Subject: Hanging camera trap for greenhouse pests

Hello,

We advise greenhouse vegetable growers. Our scouts count insects row by row, and often find an outbreak a week late. We need a hanging insect trap with a camera. It attracts and catches pests, photographs the whole catch every day, and sends the picture over the mobile network with air temperature, humidity and its position. Our server identifies and counts the insects. We expect to take 2,000 traps a year.

The catching area should be at least 180 cm², with every part of it shown at 10 pixels per millimetre or better. Allow 0.5 N for the catch. The trap must take our pheromone caps, which are 9 mm across and 19 mm long, with a 2.8 mm bore 8.5 mm deep in the stem.

It hangs among the crop on ordinary 2 to 3 mm twine. Keep it within 300 mm in width and depth, 320 mm in height without the twine, and 1.5 kg. The hanging points must take 125 N between them. Whatever holds the catch must stay on under 12 N, and any release worked by a thumb must survive a 30 N push.

There are no power outlets in the rows, and nobody should have to carry batteries out during a 200-day season. The trap must run for 720 hours with no outside energy, at an average draw of 0.03 W.

It lives in full sun, dew and spray, in air from -10 to 55 °C. The electronics need IP65 protection. One worker must be able to renew the catching surface without tools and without unplugging anything, and the parts that get dirty must come off for washing.

Please tell us which of these points need testing before we order.

Regards,
Field monitoring team

**Design reasoning**

**What the picture asks of the trap**

I choose a flat glue sheet, because insects stuck in one plane stay in focus. A 145 mm square of glue gives 210 cm². The lure holder's rim, 20.4 mm across and 16 mm above the glue, hides a circle of 20.4 x 142 / 126 = 23 mm from the lens. Glue right up to the sheet's 14 mm hole would catch insects unseen on 2.6 cm². A 26 mm circle therefore stays bare, which allows for play and leaves 205 cm². Ten pixels per millimetre over 145 mm needs 1,450 pixels on the sensor's short side. A 1,600 x 1,200 camera gives at best 1,200 / 145 = 8.3, so it fails. A 5 megapixel camera has 1,944.

With a 2.5 mm lens 142 mm above the glue, the field is 209 x 156 mm, or 12 pixels per millimetre. A 1.8 mm lens would save some 40 mm of height, but it would see the corner insects at 45° instead of 36°. The height limit does not force that.

**Camera above, catch below**

An upright sheet with the camera facing it would also fit in 300 mm. But the camera room's joint and window would then face sideways into the spray. With the camera on top they face down, and front and rear stay open to insects.

The stack is a hood for the electronics, a milky chamber, a yellow entry collar and a pan. It is 285 mm high to the roof ribs and 253 mm across the visors. Many greenhouse pests fly to yellow, so colour works alongside the pheromone. The milky tier spreads daylight over the glue. One shell for chamber and collar would have to give up either the colour or the light.

Each entry is 116 x 60 mm and is split by the joint between collar and pan. Each mould then forms its half as an open notch. Visors shelter the entries.

**Joints for a thumb, joints for washing**

The chamber and collar come off only for washing, so each hangs by eight moulded hooks with 1 mm of lap. Their barbs lean 25° off square. I estimate that one hook holds 8 N at the chamber and 10 N at the collar, still to be tested.

The pan comes off at every sheet change, and eight hooks are too many for that. It has two latches with square barbs, which a downward pull does not cam open. Each laps its sill by 1.6 mm. Ribs behind the leaf stop it after 2 mm. The 1.2 mm leaf bends over 19 mm, so its strain is 1.5 x 1.2 x 2 / 19² = 1.0%. Without the ribs, a 30 N thumb would bend it much further.

Pegs of two thicknesses stop the pan from seating a quarter turn out.

**Hanging it up**

A lug at the front and one at the rear take 62.5 N each. Each is a shelf on four gussets with a 6 mm eye, and the bar outside the eye is 4.5 x 4.5 mm. I estimate 20 MPa there, to be confirmed by a pull test. The lugs sit well above the centre of mass, so the trap hangs upright.

**A dry room that opens from below**

A roof lid would put the main joint under the spray. Instead, a deck closes the hood from below and carries everything electrical except the panel, switch and charging socket. A 4 mm silicone sponge cord sits in its rim, and an unbroken tongue on the hood squeezes it by 1.5 mm.

Four M3 screws hold the deck, and towers on its floor set the squeeze. A 30 mm wall stiffens the deck between them. The screws enter brass inserts under four deep grooves in the hood. The groove floors bring the bosses down to about 20 mm long; otherwise they would hang from the roof. At 0.2 N m a screw pulls 0.2 / (0.2 x 0.003) = 330 N. The tower bears on the insert's head, 23 mm², at 14 MPa, so this preload does not pull on the knurl.

**Energy through a season**

A 200-day season at 0.03 W takes 144 Wh. That is about eight alkaline D cells, or 1.1 kg, which uses up most of the mass limit. I use a rechargeable pack and a 0.8 W solar panel on the roof. A day's use is 0.72 Wh, or 0.9 hours of full sun before losses.

The 720 hours need 21.6 Wh. Two 18650 cells hold 18.5 Wh and fail. Three leave 22% for cold and ageing. Four hold 37 Wh and leave 42%.

Full sun warms the hood by an estimated 14 K, so the cells reach 69 °C in 55 °C air, against their 75 °C limit. They charge only between 3 and 45 °C, which on hot days means morning and evening.

**Lamps that glint**

A lamp's reflection falls about half-way between lamp and lens. To throw it off the glue, a lamp under the deck would have to sit some 145 mm off the axis, outside the housing. Two lamp boards therefore sit 68 mm either side of the lens and are lit in turn. Each picture shows what the other loses to glint.

The climate board sits in the shade under the deck. Air reaches it through 72 slots in the chamber's rim.

These three boards hang in damp air, where varnish alone would not give IP65. Each has a clear cover of 32 x 17 x 5 mm glued to its lower face, between the screws. The gasket round its socket closes the upper face. A membrane over a 4 mm hole lets each cover breathe. The climate sensor reads the air through it, which may slow its humidity reading. In the still air of its cover it may also take up the deck's warmth and read the air temperature too high.

**Materials and moulds**

Hood, collar, pan and deck are ASA, which stands sunlight. The chamber is a diffusing polycarbonate, for which a UV-stabilised grade must still be named. At 2,000 a year I mould all five. Thermoforming cannot make the hooks, bosses and seal groove in one piece.

Moulding asks for draft, mostly 0.6 to 1°, and main walls of about 2.2 to 2.5 mm. The mould reaches the hooks' barbs from below, through the chamber's open inside and the collar's channels, so they need no slides. Slides remain under the hood's lugs, at its rear ports and at the collar's latch slots.

The glue sheet is die-cut polypropylene, with the glue printed on so that its ends and middle stay bare. The lure basket is moulded polypropylene, the three board covers are moulded clear polycarbonate and the battery strap is bent stainless steel. Camera, battery, panel, antennas, switch, socket, seals and connectors are bought.

**Leads that stay in the hood**

No lead crosses a joint that the grower opens. Panel, socket and switch have two-way plugs of three different series, so they cannot be swapped. Their service loop lets the deck come out 120 mm while plugged in. The camera has a flat ribbon. The satellite antenna sits 82 mm to one side, clear of the 80 mm panel above.

**Building and servicing**

The small boards get their covers before they go onto the deck. The deck is built and tested as a unit, with a sharp picture at 142 mm. A frame carries it by its rim, because the covers stand some 3 mm below that. The hood lies on its roof, its three plugs go into the main board, and the deck is lowered in, so it cannot drop out. Chamber and collar click on. Sheet, basket and lure go into the pan, and the pan latches on. The twine is tied last. Service runs the same way back.

**Check against the brief**

- Catching area: met, about 205 cm², all in view.
- Resolution: met at the middle, at 1,944 / 156 = 12 pixels per millimetre. Barrel distortion lowers that towards the corners, so the camera's order needs a distortion limit that keeps 10 there, to be tested on a sample. The 23 mm circle that the lure holder hides lies within the 26 mm that carry no glue, so nothing is caught unseen.
- Catch of 0.5 N: met. The sheet lies on four bearers, and the load is small beside the pan's 12 N.
- Pheromone cap: met, on a 3 mm spike.
- Size: met, 253 x 253 x 285 mm.
- Mass: met. I budget 1.2 kg, but the parts add up to about 1.3 kg, to be weighed.
- Twine: met, 6 mm eyes.
- 125 N on the hanging points: to be tested.
- 12 N on the pan: to be tested through latches, collar hooks and chamber hooks. The leaning hooks are the weak link.
- 30 N thumb: to be tested. The corners of the guard ribs are the most stressed spot.
- 720 hours at 0.03 W: met on rated capacity, 37 / 0.03 = 1,230 hours. At -10 °C, and with cells aged by heat, to be tested. The draw is 0.027 W by assumed currents (1 mA asleep, 450 mA for 20 minutes a day), to be measured on the first board.
- Season without battery changes: to be tested under greenhouse glass.
- Daily picture by mobile network, with position: to be tested, including the modem converter's start on the first board.
- Temperature and humidity: to be tested against a shaded reference, including how far the membrane slows the humidity reading and, in full sun, how far the closed cover raises the temperature reading. The buyer has yet to name the accuracy needed; if the readings miss it, the sensor must move away from the deck.
- -10 to 55 °C: to be tested. The cells have 6 K in hand, and above 70 °C the modem, lamps and camera stay off. Should the hood warm by more than 20 K, it needs a sunshade or the pack needs hardier cells.
- IP65: to be tested for the room above the deck and for the three covered boards below it. The sponge loses squeeze in heat, and each cover relies on a glue line 1.5 mm wide and on its membrane.
- Renewal without tools or unplugging: met. Two thumb pads free the pan, and the lure basket, which holds the sheet down, pulls out by hand.
- Washing: to be tested. The pan comes off by its latches. Chamber and collar must come off by hand, and friction on the barbs decides how hard a pull their eight hooks need. At 8 and 10 N a hook it is 64 and 80 N, and at a friction coefficient of tan 25° = 0.47 the barbs lock. If they stick, barbs and catches must lean further.

design.py (build123d, millimetres) builds the pieces and their assembly, and ends with product, the parts list, where each made piece names the folder of its shop programs. Its other words: bodies: what moves as one, the first standing still; joins: how the copies of a body hold; joints: a tree, each at 0 in the pose drawn; after: joints that move first; holds_by: the pair that keeps a setting, or hand, or load; lifted: off the floor for this move; flexible: thin and springy; stops: copies that meet at the end of a range; cables: drawn only; order: each copy with the way it comes from, and how far; show: about six seconds of the product at work; stands: false if it is held, hung or bolted down; mounted: what a wall, door or bench holds; comes_out: pulls right out; slack: loose by nature, but captive; in_place: wound, tied or threaded where it sits; limbs: a latch, tab or flap that bends as part of its piece; carries: the load of its use; yearly: how many are made in a year; spec: the ratings, loads, sizes and flows of such a product; drives: what moves each axis. Part 1 of 2:

FILE: design.py
"""Hanging camera insect trap: hood with the electronics, milky chamber, entry collar and glue pan."""
from functools import cache
from math import atan2, copysign, cos, degrees, radians, sqrt, tan

from build123d import *


# ---- All tiers: square, with concentric corners. A size called a half runs from the trap's axis to a face.
CORNER = 81  # centres of the upright corners
WALL = 2.2
DRAFT = 1
SLIM_DRAFT = 0.6
SHUT_OFF = 3  # where one half of a mould closes on the other
SIDES = (0, 90, 180, 270)
OPEN_SIDES = (90, 270)
BLIND_SIDES = (0, 180)
HOOK_AT = 72.5  # from the middle of a side
HOOK_T = 1.5
HOOK_H = 12  # over the rim
BARB = 1  # how far a barb laps its catch
BARB_BACK = 25  # degrees by which barb and catch lean off square
BARB_GAP = 0.2
PLAY = 0.3  # between a hook and its catch, and round the lure basket's legs
SOFT_GRIP = 0.4  # by which rubber is squeezed into a bore

# ---- Pan
PAN_H = 48
PAN_HALF = 104.2
PAN_EDGE_R = 4
PAN_RIM_HALF = 107.6
FOOT_AT, FOOT_D, FOOT_H, FOOT_T = 70, 15, 2, 1.4
WINDOW_W, WINDOW_H = 116, 60
PEG_AT = CORNER + 23
PEG_D, KEY_D = 3.2, 5  # the pegs of one diagonal are thicker, so the pan seats only with its latches at the blind sides
PEG_H, PEG_TIP, PEG_POINT, PEG_PLAY, PEG_LEAD = 7, 1.4, 3, 0.5, 1
PAN_EAR_R, EAR_T = 4.5, 3
LATCH_HALF, LATCH_T, LATCH_Z, LATCH_OUT = 13, 1.2, 19, 106.8
LATCH_LAND, LATCH_HEAD, LATCH_TIP = 1.5, 9.5, 0.6
LATCH_TRAVEL = 2  # at the barb, up to the guards: 0.4 more than frees it, at 1 % strain in the leaf
GUARDS, GUARD_PITCH, GUARD_T, GUARD_DRAFT = 3, 9, 1.1, 0.5  # ribs behind each latch
GUARD_DEPTH, GUARD_TOP, GUARD_LEAN = 7, 3, 8  # at the rim and at the top, and the slope of a pressed latch's head
GRIP_RIBS, GRIP_PITCH, GRIP_T, GRIP_H, GRIP_OUT = 4, 3.6, 1.4, 6.5, 110.5  # a latch's thumb pad
DRAIN_D, DRAIN_AT = 3, 90
RIB_T = 1.2
FENCE_H, FENCE_L, FENCE_PLAY = 7, 40, 0.5  # ribs round the sticky sheet
BEARERS, BEARER_PITCH, BEARER_H = 4, 44, 3  # keep the sheet out of the wet, and let a finger under its ends
STAND_D, STAND_BORE, STAND_H, STAND_LEAD = 11, 7.6, 10, 0.6  # carries the lure basket and drains it
SPRUE_D, SPRUE_Y = 6, -14

# ---- Entry collar
COLLAR_H = 41
COLLAR_HALF = 107.9
COLLAR_WALL = 2.5
LEDGE_HALF, LEDGE_T = 112, 2.5
COLLAR_EAR_R = 5
VISOR_OUT, VISOR_T = 126.5, 2
BLIND_HALF = 107.2  # the wall that closes the two side arches
CHANNEL_HALF, CHANNEL_FLOOR = 6.1, 106.9  # the channel under each hook
CHANNEL_RIB = 1.3
BRIDGE_Z, BRIDGE_T = 31, 5
COLLAR_HOOK_OUT = 111.5
TAB_HALF, TAB_IN, TAB_T, TAB_H, TAB_LEAD = 6.5, 108.1, 1.2, 8, 1
LATCH_SLOT_W, LATCH_SLOT_H, LATCH_GAP = 28, LATCH_HEAD + 1, 0.15
GRIP_WAY, GRIP_FLARE, WALL_LEAD = 15, 3, 1  # the notch up which a thumb pad slides, and the lead-in for its latch

# ---- Chamber
CHAMBER_H = 58
CHAMBER_HALF = 107.7
CHAMBER_WALL = 2.2
BEAD_OUT, BEAD_H = 109.4, 6
BEAD_LEAD, BEAD_LEAD_H = 1.4, 2.5  # leads a hook over its bead
CHEEK_AT, CHEEK_T, CHEEK_OUT, CHEEK_H = 7.8, 1.6, 110.5, 8
VENTS, VENT_PITCH, VENT_W, VENT_H = 18, 6.45, 1.2, 10.5
RELIEF_H, RELIEF_W = 4, 1.2  # slits that lengthen the hooks
CHAMBER_HOOK_HALF = 6

# ---- Hood
HOOD_HALF = 101.4
EAVES_Z, SHOULDER_R = 108.5, 19
HOOD_H, TOP_HALF, TOP_R = 130, 45, 8  # the hipped roof's flat top
FLANGE_HALF, FLANGE_T, LIP_H = 111, 2.2, 2
STEP_HALF, STEP_H = 104.5, 5.3
SEAL_HALF, TONGUE_W, TONGUE_H, MOUTH_H = 101.2, 1.4, 1.5, 3.4  # the wall ends in a tongue that presses the deck's seal
CATCH_H = 6.8
HOOD_CHEEK_T, HOOD_CHEEK_H = 2.2, 12
CHEEK_BAR_HALF, CHEEK_BAR_OUT = 9.5, 111.4  # the flat bar on the flange's edge that ties each pair of cheeks
GROOVE_W, GROOVE_Z, GROOVE_BACK, GROOVE_EDGE_R = 10, 36.5, 75, 1.2
BAND_HALF, BAND_OUT, BAND_UP, BAND_RELIEF = 7, 2.6, 1, 1
CREST_HALF, CREST_END, CREST_UP = 10.5, 71, 6.3
LUG_HALF, LUG_Z, LUG_OUT, LUG_T, LUG_FOOT, LUG_R = 39.5, 87.5, 120.5, 2.5, 54, 5
GUSSET_AT, GUSSET_FOOT, GUSSET_T = 12.5, 74, 1.6
EYE_D, EYE_AT = 6, 113
EYE_PAD = 2  # by which the shelf is thicker on top, between the short gussets
PORT_D, PORT_AT, PORT_Z = 12.2, 22, 60  # switch and charging socket in the rear wall
PANEL_W, PANEL_T, PANEL_LEAD_D, PANEL_LEAD_AT = 80, 2.5, 8, (-22, 22)  # solar panel, and the hole that passes its plug
GLAND_D, GLAND_H, GLAND_PITCH, GLAND_GRIP, LEAD_D = 11, 6, 3, 1, 1.3  # a collar under the roof holds the grommet that seals the panel's leads

# ---- Deck and what it carries
DECK_Z = 1.4  # its top face in the hood
SPIGOT_HALF, SPIGOT_H, SPIGOT_T = 98.7, 30, 1.5  # a deep wall, so that the seal does not bow the deck between its screws
SEAL_D, SEAL_SQUEEZE, SEAL_GROOVE, SEAL_LIP, RIM_GAP = 4, 1.5, 3.4, 1.2, 0.4  # sponge cord, gripped by its groove
DECK_RIB_H, CROSS_RIB_T, CROSS_RIB_H = 5, 1.6, 16  # the tall rib behind the battery keeps the side walls from splaying
PIP_D, PIP_Y = 4.2, -24  # where the sprue is cut off
RIM_LEAD = 1.2  # leads the chamber's hooks to their slots
BOSS_D, PILOT, SCREW_D, SCREW_L = 6.5, 2.3, 2.9, 9.5
SMALL_BOSS_D, SMALL_PILOT, SMALL_SCREW_D, SMALL_SCREW_L = 4.6, 1.7, 2.2, 6.5
HOLE_D = 3.4
WELL_D, WELL_WALL, WELL_FLOOR = 9, 1.6, 2.5
TOWER_AT, TOWER_H = 86, 12
DECK_SCREW_D, DECK_SCREW_L, WASHER_D, WASHER_T = 3, 10, 8, 1.5
INSERT_D, INSERT_CORE, INSERT_L, INSERT_HEAD_D, INSERT_HEAD_T = 4.4, 3.8, 5.7, 6.4, 0.7  # over the knurl and under it; the length takes in the head
KNURL_TEETH, KNURL_L, KNURL_PITCH = 24, 1.6, 2.4
INSERT_HOLE, INSERT_BOSS_D = INSERT_D - 0.5, 2 * INSERT_D  # with its draft, the hole is 0.37 to 0.5 under the knurl
APERTURE_D, GLASS_D, GLASS_T, TAPE_T = 15, 25, 1, 0.5
CAMERA_W, CAMERA_L, CAMERA_T, CAMERA_Z, CAMERA_EDGE, LENS_L = 25, 24, 1, 9, -9.5, 10
CAMERA_HOLES = [(x, y) for x in (-10.5, 10.5) for y in (0, 12.5)]
BOARD_L, BOARD_W, BOARD_T, BOARD_R, BOARD_Y, BOARD_Z = 120, 90, 1.6, 3, 40, 20
BOARD_HOLES = [(x * (BOARD_L / 2 - 5), y * (BOARD_W / 2 - 5)) for x in (-1, 1) for y in (-1, 1)]
STRIP_L, STRIP_W, STRIP_PITCH, STRIP_STAND = 50, 18, 38, 2  # lamp and climate boards
STRIP_AT, CLIMATE_Y = 68, -53
PASSAGE_L, PASSAGE_W, PASSAGE_R = 13, 8, 1
GASKET_L, GASKET_W, GASKET_T, GASKET_R = 26, 16, 3, 2
BREATHER_D, BREATHER_HOLE = 12, 4
COVER_L, COVER_W, COVER_H, COVER_WALL, COVER_R = 32, 17, 5, 1.5, 3  # closes the lower face of each board under the deck, between its screws
CELL_D, CELLS, PACK_L, PACK_Y = 18.8, 4, 68, -56  # 18650 cells in their sleeve
PACK_W = CELLS * CELL_D
PAD_L, PAD_W, PAD_R, PAD_T, PAD_FITTED = 70, 56, 3, 3, 2
STRAP_T, STRAP_W, STRAP_R, STRAP_FOOT, STRAP_BOSS_H = 1, 16, 1, 15, 10
STRAP_LEG = PACK_W / 2 + 1
STRAP_HOLE_AT, STRAP_HOLE_D, STRAP_CORNER_R = STRAP_LEG + 9, 3.8, 2
CRADLE_H = 10
RIBBON_W, RIBBON_T = 12.5, 0.3
NUT_T, NUT_AF, BUTTON_TRAVEL = 2.5, 15, 1.5
PORT_THREAD, PORT_PITCH, PORT_THREAD_L, PORT_BACK = 12, 0.75, 10, 18
ANTENNA_L, ANTENNA_W, ANTENNA_T, ANTENNA_Y, ANTENNA_Z = 60, 16, 0.8, 40, 16
CLIP_L, CLIP_T, CLIP_W, CLIP_GAP, CLIP_PITCH = 19, 1, 8, 2, 2
CLIP_Y, DECK_CLIP_AT = 15, (-81, 58)  # one under the roof takes the pull off the solder lugs, one on the deck off the plugs
PATCH, PATCH_T, PATCH_AT = 18, 5, (82, -34)

# Wire-to-board sockets: pitch, pins, length over the outer pins, width, height
JST = {"XH2": (2.5, 2, 4.9, 5.75, 7), "XH4": (2.5, 4, 4.9, 5.75, 7), "PH2": (2, 2, 3.9, 4.5, 6), "PH3": (2, 3, 3.9, 4.5, 6), "PH4": (2, 4, 3.9, 4.5, 6), "ZH2": (1.5, 2, 3, 3.5, 4.5)}
JST_HEADERS = {"XH": "XH-A", "PH": "PH-K", "ZH": "ZR"}
PLUG_OUT, PLUG_GRIP = 2.5, 0.05
# On the main board: kind, x, y, turn. Panel, charging socket and switch each have a plug of another series, which passes that unit's hole and nut
SOCKETS = {"battery": ("XH4", 25, -39, 0), "panel": ("PH2", -55, 14, 90), "charger": ("XH2", -55, 23, 90), "switch": ("ZH2", -55, 32, 90),
           "left lamp": ("PH3", -54, -28, 90), "right lamp": ("PH3", 54, -27, 90), "climate": ("PH4", -40, -39, 0)}
RIBBON_SOCKET_Y = -40
COAX = {"mobile": (30, 28), "satellite": (43, 30)}

# ---- Sheet and lure
SHEET_L, SHEET_W, SHEET_T, SHEET_R, SHEET_HOLE = 170, 145, 0.5, 2, 14
GLUE_L = SHEET_W  # a square of glue, wholly in the camera's field whichever way round the tiers hang; the ends stay dry for the fingers
GLUE_HOLE = 26  # left bare round the sheet's hole: the lure basket hides 23 of it from the lens
BASKET_D, BASKET_H, BASKET_WALL = 20, 12, 1.8
BASKET_SLOTS, BASKET_SLOT_W = 6, 2.4
LEG_HALF, LEG_T, LEG_BARB, LEG_HEAD = 1.5, 1.4, 0.5, 1.7
LURE_D, LURE_H, LURE_GRIP, SPIKE_D, SPIKE_H = 9, 19, 0.2, 3, 5

# ---- Twine
TWINE_D, TWINE_L, KNOT_Z = 2.2, 210, 11

PAN_Z = FOOT_H
COLLAR_Z = PAN_Z + PAN_H
CHAMBER_Z = COLLAR_Z + COLLAR_H
HOOD_Z = CHAMBER_Z + CHAMBER_H
SHEET_Z = PAN_Z + WALL + BEARER_H
FOCUS = round(HOOD_Z + DECK_Z + CAMERA_Z - LENS_L - SHEET_Z - SHEET_T)  # from the lens to the glue
DOWN = (0, 0, -1)
ON_FLOOR = (Align.CENTER, Align.CENTER, Align.MIN)
HANGING = (Align.CENTER, Align.CENTER, Align.MAX)
HOOK_PLACES = [Rot(0, 0, a) * Pos(0, s * HOOK_AT) for a in SIDES for s in (-1, 1)]
GROOVE_PLACES = [Rot(0, 0, a) * Pos(0, s * HOOK_AT) for a in OPEN_SIDES for s in (-1, 1)]
PEGS = [((x * PEG_AT, y * PEG_AT), KEY_D if x == y else PEG_D) for x in (-1, 1) for y in (-1, 1)]
TOWERS = [(x * HOOK_AT, y * TOWER_AT) for x in (-1, 1) for y in (-1, 1)]
STRIPS = [(-STRIP_AT, 0), (STRIP_AT, 0), (-STRIP_AT, CLIMATE_Y)]  # two lamps and the climate board
STRIP_SCREWS = [(x, y + s * STRIP_PITCH / 2) for x, y in STRIPS for s in (-1, 1)]
POSTS = [(x, y + BOARD_Y) for x, y in BOARD_HOLES]
STRAP_SCREWS = [(s * STRAP_HOLE_AT, PACK_Y) for s in (-1, 1)]
BREATHER_AT = (STRIP_AT, CLIMATE_Y)


def lean(height, angle=DRAFT):
    return height * tan(radians(angle))


def turned(angles):
    return [Rot(0, 0, a) for a in angles]


def outline(half, z=0):
    """The plan of a tier."""
    with BuildSketch(Plane.XY.offset(z)) as plan:
        RectangleRounded(2 * half, 2 * half, half - CORNER)
    return plan.sketch


def oblong(length, width, x=0, y=0, z=0, radius=0):
    with BuildSketch(Plane.XY.offset(z)) as plan:
        with Locations((x, y)):
            RectangleRounded(length, width, radius) if radius else Rectangle(length, width)
    return plan.sketch


def profile(points, plane=Plane.XZ):
    with BuildSketch(plane) as section:
        with BuildLine():
            Polyline(*points, close=True)
        make_face()
    return section.sketch


def fin(points, half, z, angle=DRAFT):
    """A rib, hook or cheek on the +x side, from its (x, z) profile. It is 2 * half wide at height z and narrows upward."""
    low, high = min(p[1] for p in points) - 1, max(p[1] for p in points) + 1
    wide, narrow = half + lean(z - low, angle), half + lean(z - high, angle)
    with BuildPart() as part:
        extrude(profile(points), amount=max(wide, narrow) + 1, both=True)
        extrude(profile([(-wide, low), (wide, low), (narrow, high), (-narrow, high)], Plane.YZ), amount=200, both=True, mode=Mode.INTERSECT)
    return part.part


def post(d, z0, z1, angle=SLIM_DRAFT):
    """A drafted boss or core pin that stands on z0 and is d across at its free end z1."""
    root = d / 2 + lean(abs(z1 - z0), angle)
    with BuildPart() as part:
        revolve(profile([(0, z0), (root, z0), (d / 2, z1), (0, z1)]), Axis.Z)
    return part.part


def pilot(d, mouth, floor):
    """A cored hole for a screw that forms its own thread, with a lead-in."""
    r, inward = d / 2, 0.4 if floor > mouth else -0.4
    with BuildPart() as part:
        revolve(profile([(0, mouth), (r + 0.4, mouth), (r + 0.03, mouth + inward), (r - 0.05, floor), (0, floor)]), Axis.Z)
    return part.part


def floor_rib(length, thick, x, y, z, height):
    with BuildPart() as part:
        extrude(oblong(length, thick, x, y, z - 0.5), amount=height + 0.5, taper=DRAFT)
    return part.part


# ---------------------------------------------------------------- Pan
def pan_face(z):
    return PAN_HALF + lean(z - PAN_H)


@cache
def pan_window():
    """The lower half of an entry, on the +x side."""
    with BuildPart() as part:
        with BuildSketch(Plane.YZ.offset(PAN_HALF - 8)):
            with Locations((0, PAN_H)):
                SlotOverall(WINDOW_W, WINDOW_H)
        extrude(amount=20)
    return part.part


@cache
def latch_clearance():
    """The notch in the rim below a latch's barb."""
    barb, low = PAN_H + LATCH_Z, PAN_H - WALL - 1
    return fin([(pan_face(low), low), (LATCH_OUT + 2, low), (LATCH_OUT + 2, PAN_H + 0.5), (pan_face(barb), barb)], LATCH_HALF, PAN_H, SHUT_OFF)


def peg(d):
    r, top = d / 2, PAN_H + PEG_H
    with BuildPart() as part:
        revolve(profile([(0, PAN_H - 1), (r + lean(PEG_H - PEG_POINT), PAN_H - 1), (r, top - PEG_POINT), (PEG_TIP / 2, top), (0, top)]), Axis.Z)
    return part.part


def pan_latch():
    """A leaf with a square barb and a pointed tip. Its ribbed thumb pad stands proud of the collar even when pressed."""
    barb, top, foot = PAN_H + LATCH_Z, PAN_H + LATCH_Z + LATCH_HEAD, PAN_HALF - WALL + 0.2
    inside = lambda z: pan_face(z) - LATCH_T
    with BuildPart() as latch:
        add(fin([(inside(PAN_H + 1), PAN_H + 1), (foot, PAN_H), (foot, PAN_H - 1), (pan_face(PAN_H - 1), PAN_H - 1), (pan_face(barb), barb), (LATCH_OUT, barb),
                 (LATCH_OUT - 0.1, barb + LATCH_LAND), (inside(top) + LATCH_TIP, top), (inside(top), top)], LATCH_HALF, PAN_H, SHUT_OFF))
        with GridLocations(0, GRIP_PITCH, 1, GRIP_RIBS):
            add(fin([(PAN_HALF, barb), (GRIP_OUT, barb), (GRIP_OUT - lean(GRIP_H), barb + GRIP_H), (inside(top) + 0.3, top - 1)], GRIP_T / 2, barb))
    return latch.part


def latch_guard():
    """A rib from the floor to the latch's tip. The pressed latch lies on it from barb to tip, so a harder thumb or a knock bends the leaf no further."""
    barb, top, low = PAN_H + LATCH_Z, PAN_H + LATCH_Z + LATCH_HEAD, WALL - 0.5
    stop = pan_face(barb) - LATCH_T - LATCH_TRAVEL
    rim, tip = stop + lean(LATCH_Z, SLIM_DRAFT), stop - lean(LATCH_HEAD, GUARD_LEAN)
    return fin([(rim - GUARD_DEPTH - lean(PAN_H - low), low), (pan_face(low) - WALL / 2, low), (PAN_HALF - WALL / 2, PAN_H), (rim, PAN_H),
                (stop, barb), (tip, top), (tip - GUARD_TOP, top), (rim - GUARD_DEPTH, PAN_H)], GUARD_T / 2, barb, GUARD_DRAFT)


@cache
def stand_bore():
    """The hole for the lure basket's legs; their barbs catch in its lower countersink."""
    r, top = STAND_BORE / 2, STAND_H
    mouth = r + lean(top, SLIM_DRAFT)
    with BuildPart() as bore:
        revolve(profile([(0, 0), (r + STAND_LEAD, 0), (r, STAND_LEAD), (mouth, top - STAND_LEAD), (mouth + STAND_LEAD, top), (0, top)]), Axis.Z)
    return bore.part


@cache
def make_pan():
    with BuildPart() as hollow:
        extrude(outline(PAN_HALF - WALL, PAN_H), amount=PAN_H - WALL, dir=DOWN, taper=DRAFT)
        fillet(hollow.edges().group_by(Axis.Z)[0], PAN_EDGE_R - WALL)
    with BuildPart() as pan:
        extrude(outline(PAN_HALF, PAN_H), amount=PAN_H, dir=DOWN, taper=DRAFT)
        fillet(pan.edges().group_by(Axis.Z)[0], PAN_EDGE_R)
        # rim, with a thumb ear and a pointed peg at each corner
        with BuildSketch(Plane.XY.offset(PAN_H)):
            RectangleRounded(2 * PAN_RIM_HALF, 2 * PAN_RIM_HALF, PAN_RIM_HALF - CORNER)
        extrude(amount=-WALL)
        with BuildSketch(Plane.XY.offset(PAN_H)):
            with PolarLocations(PEG_AT * sqrt(2) - PAN_EAR_R - 1, 4, start_angle=45):
                SlotCenterToCenter(2 * PAN_EAR_R, 2 * PAN_EAR_R)
        extrude(amount=-EAR_T)
        for at, d in PEGS:
            with Locations(at):
                add(peg(d))
        add(hollow.part, mode=Mode.SUBTRACT)
        with Locations(*turned(OPEN_SIDES)):
            add(pan_window(), mode=Mode.SUBTRACT)
        with Locations(*turned(BLIND_SIDES)):
            add(latch_clearance(), mode=Mode.SUBTRACT)
            add(pan_latch())
            with GridLocations(0, GUARD_PITCH, 1, GUARDS):
                add(latch_guard())
        # four ring feet and the sprue pip
        with BuildSketch():
            with GridLocations(2 * FOOT_AT, 2 * FOOT_AT, 2, 2):
                Circle(FOOT_D / 2)
                Circle(FOOT_D / 2 - FOOT_T, mode=Mode.SUBTRACT)
            with Locations((0, SPRUE_Y)):
                Circle(SPRUE_D / 2)
        extrude(amount=-FOOT_H)
        # fences and bearers of the sticky sheet, stand of the lure basket, drains
        fence_x, fence_y = (side / 2 + FENCE_PLAY + RIB_T / 2 for side in (SHEET_L, SHEET_W))
        for s in (-1, 1):
            for t in (-1, 1):
                add(floor_rib(RIB_T, FENCE_L, s * fence_x, t * FENCE_L, WALL, FENCE_H))
                add(floor_rib(FENCE_L, RIB_T, t * FENCE_L, s * fence_y, WALL, FENCE_H))
        with GridLocations(BEARER_PITCH, 0, BEARERS, 1):
            add(floor_rib(RIB_T, SHEET_W - 10, 0, 0, WALL, BEARER_H))
        add(post(STAND_D, WALL - 0.5, STAND_H, DRAFT))
        add(stand_bore(), mode=Mode.SUBTRACT)
        with GridLocations(2 * DRAIN_AT, 2 * DRAIN_AT, 2, 2):
            Cylinder(DRAIN_D / 2, 4 * WALL, mode=Mode.SUBTRACT)
    return pan.part


# ---------------------------------------------------------------- Entry collar
COLLAR_HOOK_IN = BEAD_OUT + PLAY
COLLAR_BARB_Z = COLLAR_H + BEAD_H + BARB_GAP - lean(PLAY, BARB_BACK)
COLLAR_BARB_TIP = (BEAD_OUT - BARB, COLLAR_BARB_Z + lean(PLAY + BARB, BARB_BACK))
COLLAR_HOOK_ROOT = BRIDGE_Z + BRIDGE_T
RIB_TOP = COLLAR_HOOK_OUT - lean(BRIDGE_Z, SLIM_DRAFT)
RIB_FRONT = [(RIB_TOP + lean(BRIDGE_Z, SHUT_OFF), 0), (RIB_TOP, BRIDGE_Z)]  # the ribs' front edges lean for the mould's shut-off


def arch(grow, start, end):
    """The upper half of an entry on the +x side, grown all round. Its ends lean by (x at the ledge, degrees)."""
    top = WINDOW_H
    with BuildPart() as part:
        with BuildSketch(Plane.YZ.offset(CORNER)):
            SlotOverall(WINDOW_W + 2 * grow, WINDOW_H + 2 * grow)
        extrude(amount=VISOR_OUT)
        extrude(profile([(start[0], 0), (end[0], 0), (end[0] + lean(top, end[1]), top), (start[0] + lean(top, start[1]), top)]), amount=WINDOW_W, both=True, mode=Mode.INTERSECT)
    return part.part


def channel_fin(points):
    """As wide as the channel. Above the hook's root it tapers for the mould's shut-off"""
    with BuildPart() as part:
        add(fin(points, CHANNEL_HALF, COLLAR_HOOK_ROOT, SLIM_DRAFT))
        add(fin(points, CHANNEL_HALF, COLLAR_HOOK_ROOT, SHUT_OFF), mode=Mode.INTERSECT)
    return part.part


@cache
def collar_channel():
    """The channel between two ribs, which runs up behind the hook to its barb."""
    floor = lambda z: CHANNEL_FLOOR + lean(z, SLIM_DRAFT)
    inner = COLLAR_HOOK_IN + lean(COLLAR_BARB_Z - BRIDGE_Z, SLIM_DRAFT)
    return channel_fin([(floor(0), 0), (LEDGE_HALF + 2, 0), (LEDGE_HALF, BRIDGE_Z), (inner, BRIDGE_Z), (COLLAR_HOOK_IN + lean(COLLAR_BARB_Z - COLLAR_H, SLIM_DRAFT), COLLAR_H), (floor(COLLAR_H), COLLAR_H)])


@cache
def collar_hook():
    top, tip = COLLAR_H + HOOK_H, COLLAR_BARB_TIP
    front = lambda z: COLLAR_HOOK_OUT - lean(z, SLIM_DRAFT)
    root_in = COLLAR_HOOK_IN + lean(COLLAR_BARB_Z - BRIDGE_Z, SLIM_DRAFT)
    frame = fin([(CHANNEL_FLOOR, 0), *RIB_FRONT, (front(COLLAR_HOOK_ROOT), COLLAR_HOOK_ROOT), (CHANNEL_FLOOR, COLLAR_HOOK_ROOT)], CHANNEL_HALF + CHANNEL_RIB, COLLAR_HOOK_ROOT, SLIM_DRAFT)
    arm = channel_fin([(root_in, BRIDGE_Z), (front(BRIDGE_Z), BRIDGE_Z), (front(tip[1] + 0.5), tip[1] + 0.5), (BEAD_OUT + 0.7, top), (BEAD_OUT + 0.1, top),
                       (tip[0], tip[1] + 0.7), tip, (COLLAR_HOOK_IN, COLLAR_BARB_Z)])
    with BuildPart() as hook:
        add(frame)
        add(arm)
    return hook.part


@cache
def latch_slot():
    """The slot whose sill a latch of the pan catches on, under a side visor."""
    with BuildPart() as slot:
        with BuildSketch(Plane.YZ.offset(PAN_HALF - 2)):
            with Locations((0, LATCH_Z - LATCH_GAP + LATCH_SLOT_H / 2)):
                RectangleRounded(LATCH_SLOT_W, LATCH_SLOT_H, 1)
        extrude(amount=8)
    return slot.part


def latch_way():
    """The flared notch below that slot, and the chamfer inside the wall that meets the latch's tip."""
    half, inside, top = GRIP_WAY / 2, COLLAR_HALF - COLLAR_WALL, LATCH_Z + 1
    side = [(half + GRIP_FLARE, 0), (half + lean(top), 2 * GRIP_FLARE), (half, top)]
    with BuildPart() as way:
        extrude(profile([*side, *[(-y, z) for y, z in reversed(side)]], Plane.YZ.offset(inside - 2)), amount=8, dir=(1, 0, 0))
        add(fin([(inside - 1, 0), (inside + WALL_LEAD, 0), (inside - 1, 2 * (WALL_LEAD + 1))], LATCH_SLOT_W / 2 + GRIP_FLARE, 0))
    return way.part


def collar_tab():
    crown, top = WINDOW_H / 2 + VISOR_T / 2, COLLAR_H + TAB_H
    with BuildPart() as tab:
        add(fin([(CHANNEL_FLOOR, crown), (TAB_IN + TAB_T + 0.2, crown), (TAB_IN + TAB_T, top), (TAB_IN + 0.7, top), (TAB_IN + 0.1, top - 1.5), (TAB_IN, COLLAR_H), (CHANNEL_FLOOR, COLLAR_H)], TAB_HALF, top))
        side = [(TAB_HALF + TAB_LEAD, crown), (TAB_HALF + TAB_LEAD, top - 3 * TAB_LEAD), (TAB_HALF - TAB_LEAD, top)]
        extrude(profile([*side, *[(-y, z) for y, z in reversed(side)]], Plane.YZ), amount=VISOR_OUT, both=True, mode=Mode.INTERSECT)
    return tab.part


@cache
def make_collar():
    with BuildPart() as collar:
        extrude(outline(COLLAR_HALF), amount=COLLAR_H, taper=SLIM_DRAFT)
        # ledge, with an ear at each corner for a peg of the pan
        extrude(outline(LEDGE_HALF), amount=LEDGE_T)
        for at, d in PEGS:
            r = d / 2 + PEG_PLAY
            with Locations(at):
                Cylinder(COLLAR_EAR_R, EAR_T, align=ON_FLOOR)
                Cylinder(r, EAR_T, align=ON_FLOOR, mode=Mode.SUBTRACT)
                Cone(r + PEG_LEAD, r, PEG_LEAD, align=ON_FLOOR, mode=Mode.SUBTRACT)
        # a visor and a guide tab on each side
        with Locations(*turned(SIDES)):
            add(arch(VISOR_T, (CHANNEL_FLOOR, 0), (VISOR_OUT, -SHUT_OFF)))
            add(collar_tab())
        with Locations(*HOOK_PLACES):
            add(collar_hook())
            add(collar_channel(), mode=Mode.SUBTRACT)
        extrude(outline(COLLAR_HALF - COLLAR_WALL), amount=COLLAR_H, taper=SLIM_DRAFT, mode=Mode.SUBTRACT)
        with Locations(*turned(OPEN_SIDES)):
            add(arch(0, (PAN_HALF - 5, 0), (VISOR_OUT + 5, 0)), mode=Mode.SUBTRACT)
        with Locations(*turned(BLIND_SIDES)):
            add(arch(0, (BLIND_HALF, SLIM_DRAFT), (VISOR_OUT + 5, 0)), mode=Mode.SUBTRACT)
            add(latch_slot(), mode=Mode.SUBTRACT)
            add(latch_way(), mode=Mode.SUBTRACT)
    return collar.part


# ---------------------------------------------------------------- Chamber
def chamber_inside(z):
    return CHAMBER_HALF - CHAMBER_WALL - lean(z, SLIM_DRAFT)


CHAMBER_HOOK_ROOT = CHAMBER_H - RELIEF_H
CHAMBER_BARB_Z = CHAMBER_H + CATCH_H + BARB_GAP - lean(PLAY, BARB_BACK)
CHAMBER_BARB_TIP = (STEP_HALF - BARB, CHAMBER_BARB_Z + lean(PLAY + BARB, BARB_BACK))
BEAD_FRONT = [(BEAD_OUT - BEAD_LEAD, 0), (BEAD_OUT + lean(BEAD_H - BEAD_LEAD_H, SLIM_DRAFT), BEAD_LEAD_H)]


def rim_notch(width, depth):
    """A tapered notch in the rim on the +x side, width wide at its floor."""
    grow = 2 * lean(depth, SHUT_OFF)
    with BuildPart() as notch:
        extrude(oblong(CHAMBER_WALL + 1 + grow, width + grow, chamber_inside(CHAMBER_H - depth) + CHAMBER_WALL / 2, 0, CHAMBER_H), amount=depth, dir=DOWN, taper=SHUT_OFF)
    return notch.part


@cache
def chamber_notches():
    """Vent slots on all four sides, and the notches in which the hooks stand."""
    vent, relief = rim_notch(VENT_W, VENT_H), rim_notch(2 * (CHAMBER_HOOK_HALF + RELIEF_W), RELIEF_H)
    row = [Pos(0, (k - (VENTS - 1) / 2) * VENT_PITCH) for k in range(VENTS)]
    return [side * place * vent for side in turned(SIDES) for place in row] + [place * relief for place in HOOK_PLACES]


@cache
def make_chamber():  # milky from a light-diffusing grade, with smooth faces
    top, tip, root = CHAMBER_H + HOOK_H, CHAMBER_BARB_TIP, CHAMBER_HOOK_ROOT - 1
    hook = fin([(chamber_inside(root), root), (chamber_inside(root) + HOOK_T, root), (chamber_inside(top) + HOOK_T, top), (STEP_HALF + 0.5, top), (tip[0], tip[1] + 0.7), tip,
                (chamber_inside(CHAMBER_BARB_Z), CHAMBER_BARB_Z)], CHAMBER_HOOK_HALF, CHAMBER_HOOK_ROOT, SHUT_OFF)
    base = CHAMBER_HALF - CHAMBER_WALL / 2
    bead = fin([(base, 0), *BEAD_FRONT, (BEAD_OUT, BEAD_H), (base, BEAD_H + lean(BEAD_OUT - base, BARB_BACK))], CHEEK_AT, 0)
    cheek = fin([(base, 0), (CHEEK_OUT, 0), (CHEEK_OUT - lean(CHEEK_H), CHEEK_H), (base, CHEEK_H + 1)], CHEEK_T / 2, 0)
    with BuildPart() as chamber:
        extrude(outline(CHAMBER_HALF), amount=CHAMBER_H, taper=SLIM_DRAFT)
        extrude(outline(CHAMBER_HALF - CHAMBER_WALL), amount=CHAMBER_H, taper=SLIM_DRAFT, mode=Mode.SUBTRACT)
        add(chamber_notches(), mode=Mode.SUBTRACT)
        # hooks for the hood above, catch beads for the collar below
        with Locations(*HOOK_PLACES):
            add(hook)
            add(bead)
        # cheeks beside each hook and each tab of the collar
        with Locations(*HOOK_PLACES, *turned(SIDES)):
            with Locations((0, -CHEEK_AT), (0, CHEEK_AT)):
                add(cheek)
    return chamber.part


# ---------------------------------------------------------------- Hood
def hood_face(z):
    return HOOD_HALF - lean(z - STEP_H)


EAVES_HALF = hood_face(EAVES_Z)
ROOF_PITCH = degrees(atan2(HOOD_H - EAVES_Z, EAVES_HALF - TOP_HALF))
PANEL_STOP = PANEL_W / 2 + 0.5  # where the four roof ribs end


def roof(x, inset=0):
    """Height of a roof slope at x from the axis, or of a face inset below it."""
    return EAVES_Z + lean(EAVES_HALF - x, ROOF_PITCH) - inset / cos(radians(ROOF_PITCH))


def hood_tub(inset):
    eaves, top = roof(EAVES_HALF - inset, inset), TOP_HALF - lean(inset, ROOF_PITCH / 2)
    with BuildPart() as tub:
        loft([outline(hood_face(0) - inset), outline(hood_face(eaves) - inset, eaves), oblong(2 * top, 2 * top, z=HOOD_H - inset, radius=TOP_R)], ruled=True)
        fillet(tub.edges().filter_by(lambda e: abs(e.center().Z - eaves) < 0.01), SHOULDER_R - inset)
    return tub.part


def hood_band(out, up, inset):
    """The raised band that runs up a side, over the shoulder and up the roof."""
    end, edge = PANEL_STOP + inset, EAVES_HALF + out
    with BuildPart() as band:
        add(fin([(end - lean(HOOD_H), 0), (hood_face(0) + out, 0), (edge, roof(edge, -up)), (TOP_HALF, roof(TOP_HALF, -up)), (end, roof(TOP_HALF, -up))], BAND_HALF - inset, EAVES_Z / 2, SLIM_DRAFT))
        fillet(band.edges().filter_by(Axis.Y).sort_by_distance((edge, 0, roof(edge, -up)))[0], SHOULDER_R + out)
        if not inset:
            fillet(band.edges().filter_by(lambda e: abs(e.center().Y) > 1 and e.center().Z > 1 and e.center().X > TOP_HALF), 0.8)
    return band.part


def hood_crest(inset):
    """The hollow rib on the front and rear slopes of the roof, on the +x side."""
    near, far, low, up = PANEL_STOP + inset, CREST_END - inset, EAVES_Z - inset, inset - CREST_UP
    with BuildPart() as crest:
        add(fin([(near - 0.5, low), (far + 0.5, low), (far, roof(far, up)), (TOP_HALF + 2, roof(TOP_HALF + 2, up)), (near, roof(TOP_HALF + 2, up))], CREST_HALF - inset, HOOD_H, 2))
        if not inset:
            fillet(crest.edges().filter_by(lambda e: e.center().Z > low + 1), 1.2)
    return crest.part


def hood_groove(grow):
    """One of the four deep grooves, on the +x side. Its floor drains outward."""
    top, back, floor = HOOD_H + 3, GROOVE_BACK - grow, GROOVE_Z - grow
    with BuildPart() as groove:
        add(fin([(back, floor + 1), (FLANGE_HALF, floor - 0.4), (FLANGE_HALF, top), (back - lean(top - floor), top)], GROOVE_W / 2 + grow, GROOVE_Z, -DRAFT))
        fillet(groove.edges().filter_by(lambda e: e.center().Z < top - 1 and e.center().X < FLANGE_HALF - 1), 1 + grow)
    return groove.part


def lug_section(x, grow, foot):
    """The cross-section of a lug at x, shrunk or grown, reaching down to foot."""
    half, top = LUG_HALF + grow, LUG_Z + grow
    with BuildSketch(Plane.YZ.offset(x)) as section:
        with BuildLine():
            Polyline((-half, top), (half, top), (half + lean(top - foot), foot), (-half - lean(top - foot), foot), close=True)
        make_face()
        fillet(section.vertices().group_by(Axis.Y)[-1], LUG_R + grow)
    return section.sketch


@cache
def hood_lug():
    """A hanging lug on the +x side: a shelf with two long and two short gussets."""
    root, under = hood_face(LUG_Z) - 1, LUG_Z - LUG_T
    with BuildPart() as lug:
        extrude(lug_section(root, 0, LUG_FOOT - 5), amount=LUG_OUT - root, dir=(1, 0, 0))
        loft([lug_section(root, -LUG_T, LUG_FOOT - 6), lug_section(LUG_OUT, lean(LUG_OUT - root) - LUG_T, LUG_FOOT - 6)], ruled=True, mode=Mode.SUBTRACT)
        extrude(profile([(root, LUG_FOOT - 2), (LUG_OUT, under), (LUG_OUT, LUG_Z), (root, LUG_Z)]), amount=2 * LUG_HALF, both=True, mode=Mode.INTERSECT)
    with BuildPart() as gusset:
        extrude(profile([(root, GUSSET_FOOT - 1), (LUG_OUT - 2, under + 1), (root, under + 1)]), amount=GUSSET_T, both=True)
        thin = GUSSET_T / 2 - lean(LUG_OUT - root, SLIM_DRAFT)
        extrude(profile([(root, -GUSSET_T / 2), (LUG_OUT, -thin), (LUG_OUT, thin), (root, GUSSET_T / 2)], Plane.XY), amount=HOOD_H, both=True, mode=Mode.INTERSECT)
    with BuildPart() as whole:
        add(lug.part)
        with Locations((0, -GUSSET_AT), (0, GUSSET_AT)):
            add(gusset.part)
        with BuildSketch(Plane.YZ.offset(root)):
            with Locations((0, LUG_Z)):
                Trapezoid(2 * (GUSSET_AT + 3 * EYE_PAD), EYE_PAD, 20, align=(Align.CENTER, Align.MIN))
        extrude(amount=LUG_OUT - root)
        chamfer(whole.edges().group_by(Axis.Z)[-1].sort_by(Axis.X)[-1], 0.8)
        with Locations((EYE_AT, 0, LUG_Z + EYE_PAD)):
            CounterSinkHole(EYE_D / 2, EYE_D / 2 + 0.5, 3 * LUG_T, 90)
    return whole.part


@cache
def hood_room():
    """The hollow of the hood, with the bosses for the deck's inserts and the collar of the panel's lead hole left standing."""
    with BuildPart() as room:
        add(hood_tub(WALL))
        with Locations(*turned(OPEN_SIDES)):
            add(hood_crest(WALL))
        with Locations(*turned(BLIND_SIDES)):
            add(hood_band(BAND_RELIEF - WALL, BAND_UP - WALL, WALL))
        with Locations(*GROOVE_PLACES):
            add(hood_groove(WALL), mode=Mode.SUBTRACT)
        # the mouth clears the bands' hollows, and its cone leads the deck in
        mouth = SEAL_HALF - TONGUE_W / 2
        loft([outline(mouth), outline(mouth - lean(MOUTH_H), MOUTH_H), outline(mouth - 2, MOUTH_H + 2)], ruled=True)
        end, seat = DECK_Z + TOWER_H + INSERT_HEAD_T, DECK_Z + TOWER_H + INSERT_L
        with Locations(*TOWERS):
            add(post(INSERT_BOSS_D, GROOVE_Z - 1, end), mode=Mode.SUBTRACT)
            add(post(INSERT_HOLE, end, seat + 1.2))
            add(post(HOLE_D, seat, GROOVE_Z - WALL - 0.5))
        with Locations(PANEL_LEAD_AT):
            add(post(GLAND_D, HOOD_H - 1, HOOD_H - GLAND_H), mode=Mode.SUBTRACT)
            add(post(PANEL_LEAD_D, HOOD_H - GLAND_H - 1, HOOD_H))
    return room.part


@cache
def make_hood():
    hook_slot, catch_top = 2 * CHAMBER_HOOK_HALF + 0.8, CATCH_H + lean(2 * BARB, BARB_BACK)
    catch = fin([(HOOD_HALF - 1, 1), (STEP_HALF + lean(CATCH_H, SLIM_DRAFT), 1), (STEP_HALF, CATCH_H), (STEP_HALF - 2 * BARB, catch_top), (HOOD_HALF - 1, catch_top)], hook_slot / 2 + 1, 0)
    out = FLANGE_HALF - WALL
    cheek = fin([(HOOD_HALF - 1, 1), (out + 1, 1), (out + 1, STEP_H), (out - 0.3, STEP_H), (out - 0.5, HOOD_CHEEK_H - 4), (out - 3, HOOD_CHEEK_H), (HOOD_HALF - 1, HOOD_CHEEK_H)], HOOD_CHEEK_T / 2, 0)
    bar = fin([(out + 1, -LIP_H), (CHEEK_BAR_OUT, -LIP_H), (CHEEK_BAR_OUT - lean(LIP_H + STEP_H), STEP_H), (out + lean(STEP_H), STEP_H), (out, 1)], CHEEK_BAR_HALF, 0)
    with BuildPart() as rim:
        loft([outline(FLANGE_HALF + 0.1, -LIP_H), outline(FLANGE_HALF, FLANGE_T), outline(STEP_HALF - 0.2, FLANGE_T + 0.3),
              outline(STEP_HALF - 0.3, STEP_H), outline(HOOD_HALF - 1, STEP_H + 0.3)], ruled=True)
        fillet(rim.edges().filter_by(lambda e: abs(e.center().Z - FLANGE_T) < 0.01), 1.8)
        fillet(rim.edges().filter_by(lambda e: abs(e.center().Z - STEP_H) < 0.01), 1)
        extrude(outline(out), amount=-LIP_H, mode=Mode.SUBTRACT)
    with BuildPart() as tongue:
        extrude(outline(SEAL_HALF + TONGUE_W / 2), amount=-TONGUE_H)
        extrude(outline(SEAL_HALF - TONGUE_W / 2), amount=-TONGUE_H, mode=Mode.SUBTRACT)
        fillet(tongue.edges().group_by(Axis.Z)[0], 0.4)
    with BuildPart() as hood:
        add(hood_tub(0))
        with Locations(*GROOVE_PLACES):
            add(hood_groove(0), mode=Mode.SUBTRACT)
        fillet(hood.edges(Select.NEW), GROOVE_EDGE_R)
        with Locations(*turned(BLIND_SIDES)):
            add(hood_band(BAND_OUT, BAND_UP, 0))
        add(rim.part)
        add(tongue.part)
        with Locations(*turned(OPEN_SIDES)):
            add(hood_crest(0))
            add(hood_lug())
        # at each hook of the chamber: a catch, two cheeks with their bar, and a slot through the flange
        with Locations(*HOOK_PLACES):
            add(catch)
            add(bar)
            with GridLocations(0, hook_slot + HOOD_CHEEK_T + 0.2, 1, 2):
                add(cheek)
            with Locations((STEP_HALF + 0.1, 0, 0)):
                Box(out - STEP_HALF - 0.2, hook_slot, FLANGE_T + 1, align=(Align.MIN, Align.CENTER, Align.MIN), mode=Mode.SUBTRACT)
        add(hood_room(), mode=Mode.SUBTRACT)
        # switch and charging socket, sheltered by the rear lug
        with Locations((-PORT_AT, HOOD_HALF, PORT_Z), (PORT_AT, HOOD_HALF, PORT_Z)):
            Cylinder(PORT_D / 2, 5 * WALL, rotation=(90, 0, 0), mode=Mode.SUBTRACT)
    return hood.part


# ---------------------------------------------------------------- Deck
STRIP_Z = -WALL - STRIP_STAND  # the upper face of the boards under the deck
PACK_TOP = PAD_FITTED + CELL_D
RIM_TOP, SEAL_FLOOR = -DECK_Z - RIM_GAP, -DECK_Z - TONGUE_H - SEAL_D + SEAL_SQUEEZE
RIM_FOOT, DECK_HALF = SEAL_FLOOR - WALL, SEAL_HALF + SEAL_GROOVE / 2 + SEAL_LIP
RIM_IN = SEAL_HALF - SEAL_GROOVE / 2 - WALL


def spigot_inside(z):
    return SPIGOT_HALF - lean(SPIGOT_H) - SPIGOT_T - lean(SPIGOT_H - z, SLIM_DRAFT)

@cache
def make_deck():
    with BuildPart() as deck:
        # the rim with the seal's groove, and the wall that enters the hood
        loft([outline(DECK_HALF - RIM_LEAD, RIM_FOOT), outline(DECK_HALF, RIM_FOOT + 2 * RIM_LEAD), outline(DECK_HALF - 0.1, RIM_TOP)], ruled=True)
        extrude(outline(SEAL_HALF + SEAL_GROOVE / 2, RIM_TOP), amount=RIM_TOP - SEAL_FLOOR, dir=DOWN, taper=SLIM_DRAFT, mode=Mode.SUBTRACT)
        extrude(outline(SEAL_HALF - SEAL_GROOVE / 2, SEAL_FLOOR), amount=RIM_TOP - SEAL_FLOOR, taper=SLIM_DRAFT)
        extrude(outline(SPIGOT_HALF - lean(RIM_TOP), RIM_TOP), amount=SPIGOT_H - RIM_TOP, taper=DRAFT)
        chamfer(deck.edges().group_by(Axis.Z)[-1], 0.6)
        extrude(outline(spigot_inside(SPIGOT_H), SPIGOT_H), amount=SPIGOT_H, dir=DOWN, taper=SLIM_DRAFT, mode=Mode.SUBTRACT)
        extrude(outline(RIM_IN, RIM_FOOT), amount=-WALL - RIM_FOOT, taper=DRAFT, mode=Mode.SUBTRACT)
        # stiffening ribs
        reach = spigot_inside(0) + 1
        for x in sorted({x for x, _ in POSTS}):
            add(floor_rib(RIB_T, 2 * reach, x, 0, 0, DECK_RIB_H))
        add(floor_rib(2 * reach, RIB_T, 0, BOARD_Y, 0, DECK_RIB_H))
        # four towers, each tied to both walls of its corner, with a well for its screw
        for x, y in TOWERS:
            add(floor_rib(SPIGOT_T + 0.2, reach - TOWER_AT, x, copysign((reach + TOWER_AT) / 2, y), 0, TOWER_H - 0.5))
            add(floor_rib(reach - HOOK_AT - 1, SPIGOT_T + 0.2, copysign((reach + HOOK_AT - 1) / 2, x), y, 0, TOWER_H - 0.5))
        with Locations(*TOWERS):
            add(post(WELL_D + 2 * WELL_WALL, 0, TOWER_H, DRAFT))
            add(post(WELL_D, -WALL, TOWER_H - WELL_FLOOR, DRAFT), mode=Mode.SUBTRACT)
            Cylinder(HOLE_D / 2, TOWER_H, align=ON_FLOOR, mode=Mode.SUBTRACT)
        with Locations((0, PIP_Y)):
            add(post(PIP_D, -WALL, RIM_FOOT, DRAFT))
        # main board posts, cored from below
        with Locations(*POSTS):
            add(post(BOSS_D - 0.3, 0, BOARD_Z))
            add(pilot(PILOT, BOARD_Z, BOARD_Z - SCREW_L + 0.5), mode=Mode.SUBTRACT)
            add(post(HOLE_D, -WALL, BOARD_Z - SCREW_L - 1), mode=Mode.SUBTRACT)
        # camera bosses, aperture, and the guard ring round the window
        with Locations(*CAMERA_HOLES):
            add(post(SMALL_BOSS_D, 0, CAMERA_Z))
            add(pilot(SMALL_PILOT, CAMERA_Z, 0.5), mode=Mode.SUBTRACT)
        with BuildSketch(Plane.XY.offset(-WALL)):
            Circle(GLASS_D / 2 + 1 + RIB_T)
            Circle(GLASS_D / 2 + 1, mode=Mode.SUBTRACT)
        extrude(amount=-(TAPE_T + GLASS_T + 1))
        Cylinder(APERTURE_D / 2, WALL, align=HANGING, mode=Mode.SUBTRACT)
        # battery cradle and the bosses of its strap
        stop = PACK_L / 2 + 0.5 + CROSS_RIB_T / 2
        add(floor_rib(2 * reach, CROSS_RIB_T, 0, PACK_Y + stop, 0, CROSS_RIB_H))
        add(floor_rib(PACK_W / 2, CROSS_RIB_T, 0, PACK_Y - stop, 0, CRADLE_H - 2))
        for s in (-1, 1):
            with GridLocations(0, PACK_L - 24, 1, 2):
                add(floor_rib(RIB_T + 0.2, 14, s * (PACK_W / 2 + 1.2), PACK_Y, 0, CRADLE_H + 3))
        with Locations(*STRAP_SCREWS):
            add(post(BOSS_D - 0.3, 0, STRAP_BOSS_H))
            add(pilot(PILOT, STRAP_BOSS_H, 0), mode=Mode.SUBTRACT)
        # lamp and climate boards: blind bosses that stand proud as the gaskets' stops, and a passage for each socket
        depth = STRIP_Z + SMALL_SCREW_L - BOARD_T + 1
        with Locations(*STRIP_SCREWS):
            add(post(SMALL_BOSS_D, 0, depth + 1.4))
            add(post(SMALL_BOSS_D, -WALL, STRIP_Z))
            add(pilot(SMALL_PILOT, STRIP_Z, depth), mode=Mode.SUBTRACT)
        with BuildSketch():
            with Locations(*STRIPS):
                RectangleRounded(PASSAGE_W, PASSAGE_L, PASSAGE_R)
            with Locations(BREATHER_AT):
                Circle(BREATHER_HOLE / 2)
        extrude(amount=-WALL, mode=Mode.SUBTRACT)
    return deck.part


def make_deck_seal():  # seal, gaskets and pad are drawn at their free thickness
    with BuildPart() as seal:
        with BuildSketch(Plane.XZ):
            with Locations((SEAL_HALF, 0)):
                Circle(SEAL_D / 2)
        sweep(path=outline(SEAL_HALF).wire())
    return seal.part


def make_window():
    with BuildPart() as glass:
        Cylinder(GLASS_D / 2, GLASS_T, align=ON_FLOOR)
    return glass.part


def make_window_tape():
    with BuildPart() as tape:
        with BuildSketch():
            Circle(GLASS_D / 2)
            Circle(APERTURE_D / 2, mode=Mode.SUBTRACT)
        extrude(amount=TAPE_T)
    return tape.part


def make_breather():
    with BuildPart() as patch:
        Cylinder(BREATHER_D / 2, 0.3, align=ON_FLOOR)
    return patch.part


def make_board_gasket():
    with BuildPart() as gasket:
        with BuildSketch():
            RectangleRounded(GASKET_L, GASKET_W, GASKET_R)
            RectangleRounded(PASSAGE_L, PASSAGE_W, PASSAGE_R, mode=Mode.SUBTRACT)
        extrude(amount=GASKET_T)
    return gasket.part


def bare_board(length, width, holes, hole_d):
    with BuildPart() as board:
        with BuildSketch():
            RectangleRounded(length, width, BOARD_R)
            with Locations(*holes):
                Circle(hole_d / 2, mode=Mode.SUBTRACT)
        extrude(amount=BOARD_T)
    return board.part


MAIN_HOLE_D, STRIP_HOLE_D = 3.2, 2.7
STRIP_HOLES = [(s * STRIP_PITCH / 2, 0) for s in (-1, 1)]


def make_main_board():
    return bare_board(BOARD_L, BOARD_W, BOARD_HOLES, MAIN_HOLE_D)


def make_lamp_board():
    return bare_board(STRIP_L, STRIP_W, STRIP_HOLES, STRIP_HOLE_D)


def make_climate_board():
    return bare_board(STRIP_L, STRIP_W, STRIP_HOLES, STRIP_HOLE_D)


def make_board_cover():
    """A clear cover glued to a board's lower face; z = 0 lies on the board. The board's parts and copper keep inside it, and lamps sit either side of its vent."""
    with BuildPart() as cover:
        extrude(oblong(COVER_L, COVER_W, radius=COVER_R), amount=COVER_H, taper=DRAFT)
        extrude(oblong(COVER_L - 2 * COVER_WALL, COVER_W - 2 * COVER_WALL, radius=COVER_R - COVER_WALL), amount=COVER_H - COVER_WALL, taper=DRAFT, mode=Mode.SUBTRACT)
        Cylinder(BREATHER_HOLE / 2, 4 * COVER_H, mode=Mode.SUBTRACT)
    return cover.part


def make_camera():
    """5 megapixels behind a 2.5 mm M8 lens: 72 x 57 degrees, 209 x 156 on the sheet, 12 pixels a millimetre.
    Its maker focuses it at the sheet's distance and locks the lens with glue. At f/2.4 the blur grows to one pixel at 10 mm either way."""
    with BuildPart() as camera:
        with BuildSketch():
            with Locations((0, CAMERA_EDGE + CAMERA_L / 2)):
                RectangleRounded(CAMERA_W, CAMERA_L, 2)
            with Locations(*CAMERA_HOLES):
                Circle(SMALL_SCREW_D / 2 + 0.1, mode=Mode.SUBTRACT)
        extrude(amount=CAMERA_T)
        Box(11, 11, 5, align=HANGING)
        revolve(profile([(0, 0), (4, 0), (4, -7), (4.8, -7), (4.8, -LENS_L), (3, -LENS_L), (1.5, 0.6 - LENS_L), (0, 0.6 - LENS_L)]), Axis.Z)
        with Locations((0, CAMERA_EDGE, CAMERA_T)):
            Box(RIBBON_W + 4, 5, 2, align=(Align.CENTER, Align.MIN, Align.MIN))
        with Locations((0, CAMERA_EDGE, CAMERA_T + 1)):
            Box(RIBBON_W, 6, RIBBON_T, mode=Mode.SUBTRACT)
    return camera.part


RIBBON_MOUTH = BOARD_Y + RIBBON_SOCKET_Y - 3
RIBBON_LOW, RIBBON_HIGH, RIBBON_TURN = CAMERA_Z + CAMERA_T + 1, BOARD_Z + BOARD_T + 1, CAMERA_EDGE - 1


def make_ribbon_socket():
    with BuildPart() as socket:
        Box(RIBBON_W + 3.6, 6, 2, align=ON_FLOOR)
        with Locations((0, -3, 1)):
            Box(RIBBON_W, 6, RIBBON_T, mode=Mode.SUBTRACT)
    return socket.part


def make_ribbon():
    low, high, turn = RIBBON_LOW, RIBBON_HIGH, RIBBON_TURN
    with BuildPart() as ribbon:
        with BuildSketch(Plane.YZ):
            with Locations((turn, (low + high) / 2)):
                Circle((high - low + RIBBON_T) / 2)
                Circle((high - low - RIBBON_T) / 2, mode=Mode.SUBTRACT)
                Rectangle(high, high, align=(Align.MIN, Align.CENTER), mode=Mode.SUBTRACT)
            for z, mouth in ((low, CAMERA_EDGE), (high, RIBBON_MOUTH)):
                with Locations((turn, z)):
                    Rectangle(mouth + 3 - turn, RIBBON_T, align=(Align.MIN, Align.CENTER))
        extrude(amount=RIBBON_W / 2, both=True)
    return ribbon.part


def socket_size(kind):
    pitch, pins, extra, width, height = JST[kind]
    return pitch * (pins - 1) + extra, width, height


def make_socket(kind):
    """A shrouded header with a keyway."""
    length, width, height = socket_size(kind)
    with BuildPart() as socket:
        Box(length, width, height, align=ON_FLOOR)
        with Locations((0, 0, 1.5)):
            Box(length - 1.2, width - 1.2, height, align=ON_FLOOR, mode=Mode.SUBTRACT)
        with Locations((0, -width / 2, 3)):
            Box(1.2, 2, height, align=ON_FLOOR, mode=Mode.SUBTRACT)
    return socket.part


def make_plug(kind):
    """The keyed housing on a lead, drawn where it sits in its socket."""
    length, width, height = socket_size(kind)
    with BuildPart() as plug:
        with Locations((0, 0, 1.5)):
            Box(length - 1.2 + PLUG_GRIP, width - 1.2 + PLUG_GRIP, height, align=ON_FLOOR)
        with Locations((0, 0.5 - width / 2, 3.2)):
            Box(1, 0.8, height - 3, align=ON_FLOOR)
        with Locations((0, 0, height + 0.2)):
            Box(length, width, PLUG_OUT - 0.2, align=ON_FLOOR)
    return plug.part


def make_battery():
    """Four cells side by side in a sleeve, the protection board and the leads at the +y end; two thermistors lie between the middle cells."""
    with BuildPart() as pack:
        with BuildSketch(Plane.XZ):
            with GridLocations(CELL_D, 0, CELLS, 1):
                Circle(CELL_D / 2)
            Rectangle(PACK_W - CELL_D, CELL_D - 4)
        extrude(amount=PACK_L / 2, both=True)
        with BuildSketch(Plane.XZ.offset(-PACK_L / 2)):
            SlotOverall(PACK_W, CELL_D)
        extrude(amount=5)
    return pack.part


def make_battery_pad():
    with BuildPart() as pad:
        extrude(oblong(PAD_L, PAD_W, radius=PAD_R), amount=PAD_T)
    return pad.part


def make_battery_strap():
    """A hat section; z = 0 is the underside of its feet."""
    crown, leg, toe = PACK_TOP - STRAP_BOSS_H, STRAP_LEG, STRAP_LEG + STRAP_FOOT
    half = [(leg, crown), (leg, 0), (toe, 0), (toe, STRAP_T), (leg + STRAP_T, STRAP_T), (leg + STRAP_T, crown + STRAP_T)]
    with BuildPart() as strap:
        with BuildSketch(Plane.XZ) as section:
            with BuildLine():
                Polyline(*half, *[(-x, z) for x, z in reversed(half)], close=True)
            make_face()
            at = lambda *spots: [v for v in section.vertices() if any(abs(abs(v.X) - x) + abs(v.Y - z) < 0.01 for x, z in spots)]
            fillet(at(half[0], half[4]), STRAP_R)
            fillet(at(half[1], half[5]), STRAP_R + STRAP_T)
        extrude(amount=STRAP_W / 2, both=True)
        fillet(strap.edges().filter_by(Axis.Z).filter_by(lambda e: abs(e.center().X) > toe - 0.1), STRAP_CORNER_R)
        with GridLocations(2 * STRAP_HOLE_AT, 0, 2, 1):
            Cylinder(STRAP_HOLE_D / 2, 4 * STRAP_T, mode=Mode.SUBTRACT)
    return strap.part


def port_body(head_d, head_h):  # its sealing ring lies in the head's underside and is not drawn
    """A sealed panel unit with an M12 x 0.75 thread and two solder lugs; z = 0 bears on the wall."""
    with BuildPart() as body:
        revolve(profile([(0, head_h), (head_d / 2 - 0.6, head_h), (head_d / 2, head_h - 0.6), (head_d / 2, 0), (PORT_THREAD / 2, 0), (PORT_THREAD / 2, -PORT_THREAD_L),
                         (5, -PORT_THREAD_L), (5, 4 - PORT_BACK), (0, 4 - PORT_BACK)]), Axis.Z)
        with Locations((-2.5, 0, -PORT_BACK), (2.5, 0, -PORT_BACK)):
            Box(0.6, 2.8, 4, align=ON_FLOOR)
    return body.part


def make_switch():
    with BuildPart() as switch:
        add(port_body(15, 2))
        with Locations((0, 0, -3 - BUTTON_TRAVEL)):
            Cylinder(4.55, 10, align=ON_FLOOR, mode=Mode.SUBTRACT)
    return switch.part


def make_switch_button():
    with BuildPart() as button:
        with Locations((0, 0, -3)):
            Cylinder(4.5, 7, align=ON_FLOOR)
        fillet(button.edges().group_by(Axis.Z)[-1], 0.8)
    return button.part


def make_charge_socket():
    """Takes a 5.5 x 2.1 barrel plug."""
    with BuildPart() as socket:
        add(port_body(15, 2))
        revolve(profile([(1, -8), (2.9, -8), (2.9, 2), (0, 2), (0, -1.5), (1, -1.5)]), Axis.Z, mode=Mode.SUBTRACT)
    return socket.part


def make_socket_cap():
    with BuildPart() as cap:
        revolve(profile([(0, -1), (2.9 + SOFT_GRIP / 2, -1), (2.9 + SOFT_GRIP / 2, 2), (7, 2), (7, 3.5), (6.5, 4), (0, 4)]), Axis.Z)
        with Locations((0, 7, 3)):
            Box(5, 6, 1.2)
    return cap.part


def make_panel_nut():
    with BuildPart() as nut:
        with BuildSketch():
            RegularPolygon(NUT_AF / 2, 6, major_radius=False)
            Circle(PORT_THREAD / 2, mode=Mode.SUBTRACT)
        extrude(amount=NUT_T)
    return nut.part


def make_solar_panel():
    with BuildPart() as panel:
        extrude(oblong(PANEL_W, PANEL_W, radius=4), amount=PANEL_T)
        # ten cells in series under the resin
        with BuildSketch(Plane.XY.offset(PANEL_T)):
            with GridLocations(14.6, 36.5, 5, 2):
                Rectangle(13.6, 35.5)
        extrude(amount=0.2)
    return panel.part


def make_mobile_antenna():
    with BuildPart() as antenna:
        extrude(oblong(ANTENNA_W, ANTENNA_L, radius=1), amount=ANTENNA_T)
    return antenna.part


def make_satellite_antenna():
    with BuildPart() as antenna:
        extrude(oblong(PATCH, PATCH, radius=2), amount=PATCH_T)
    return antenna.part
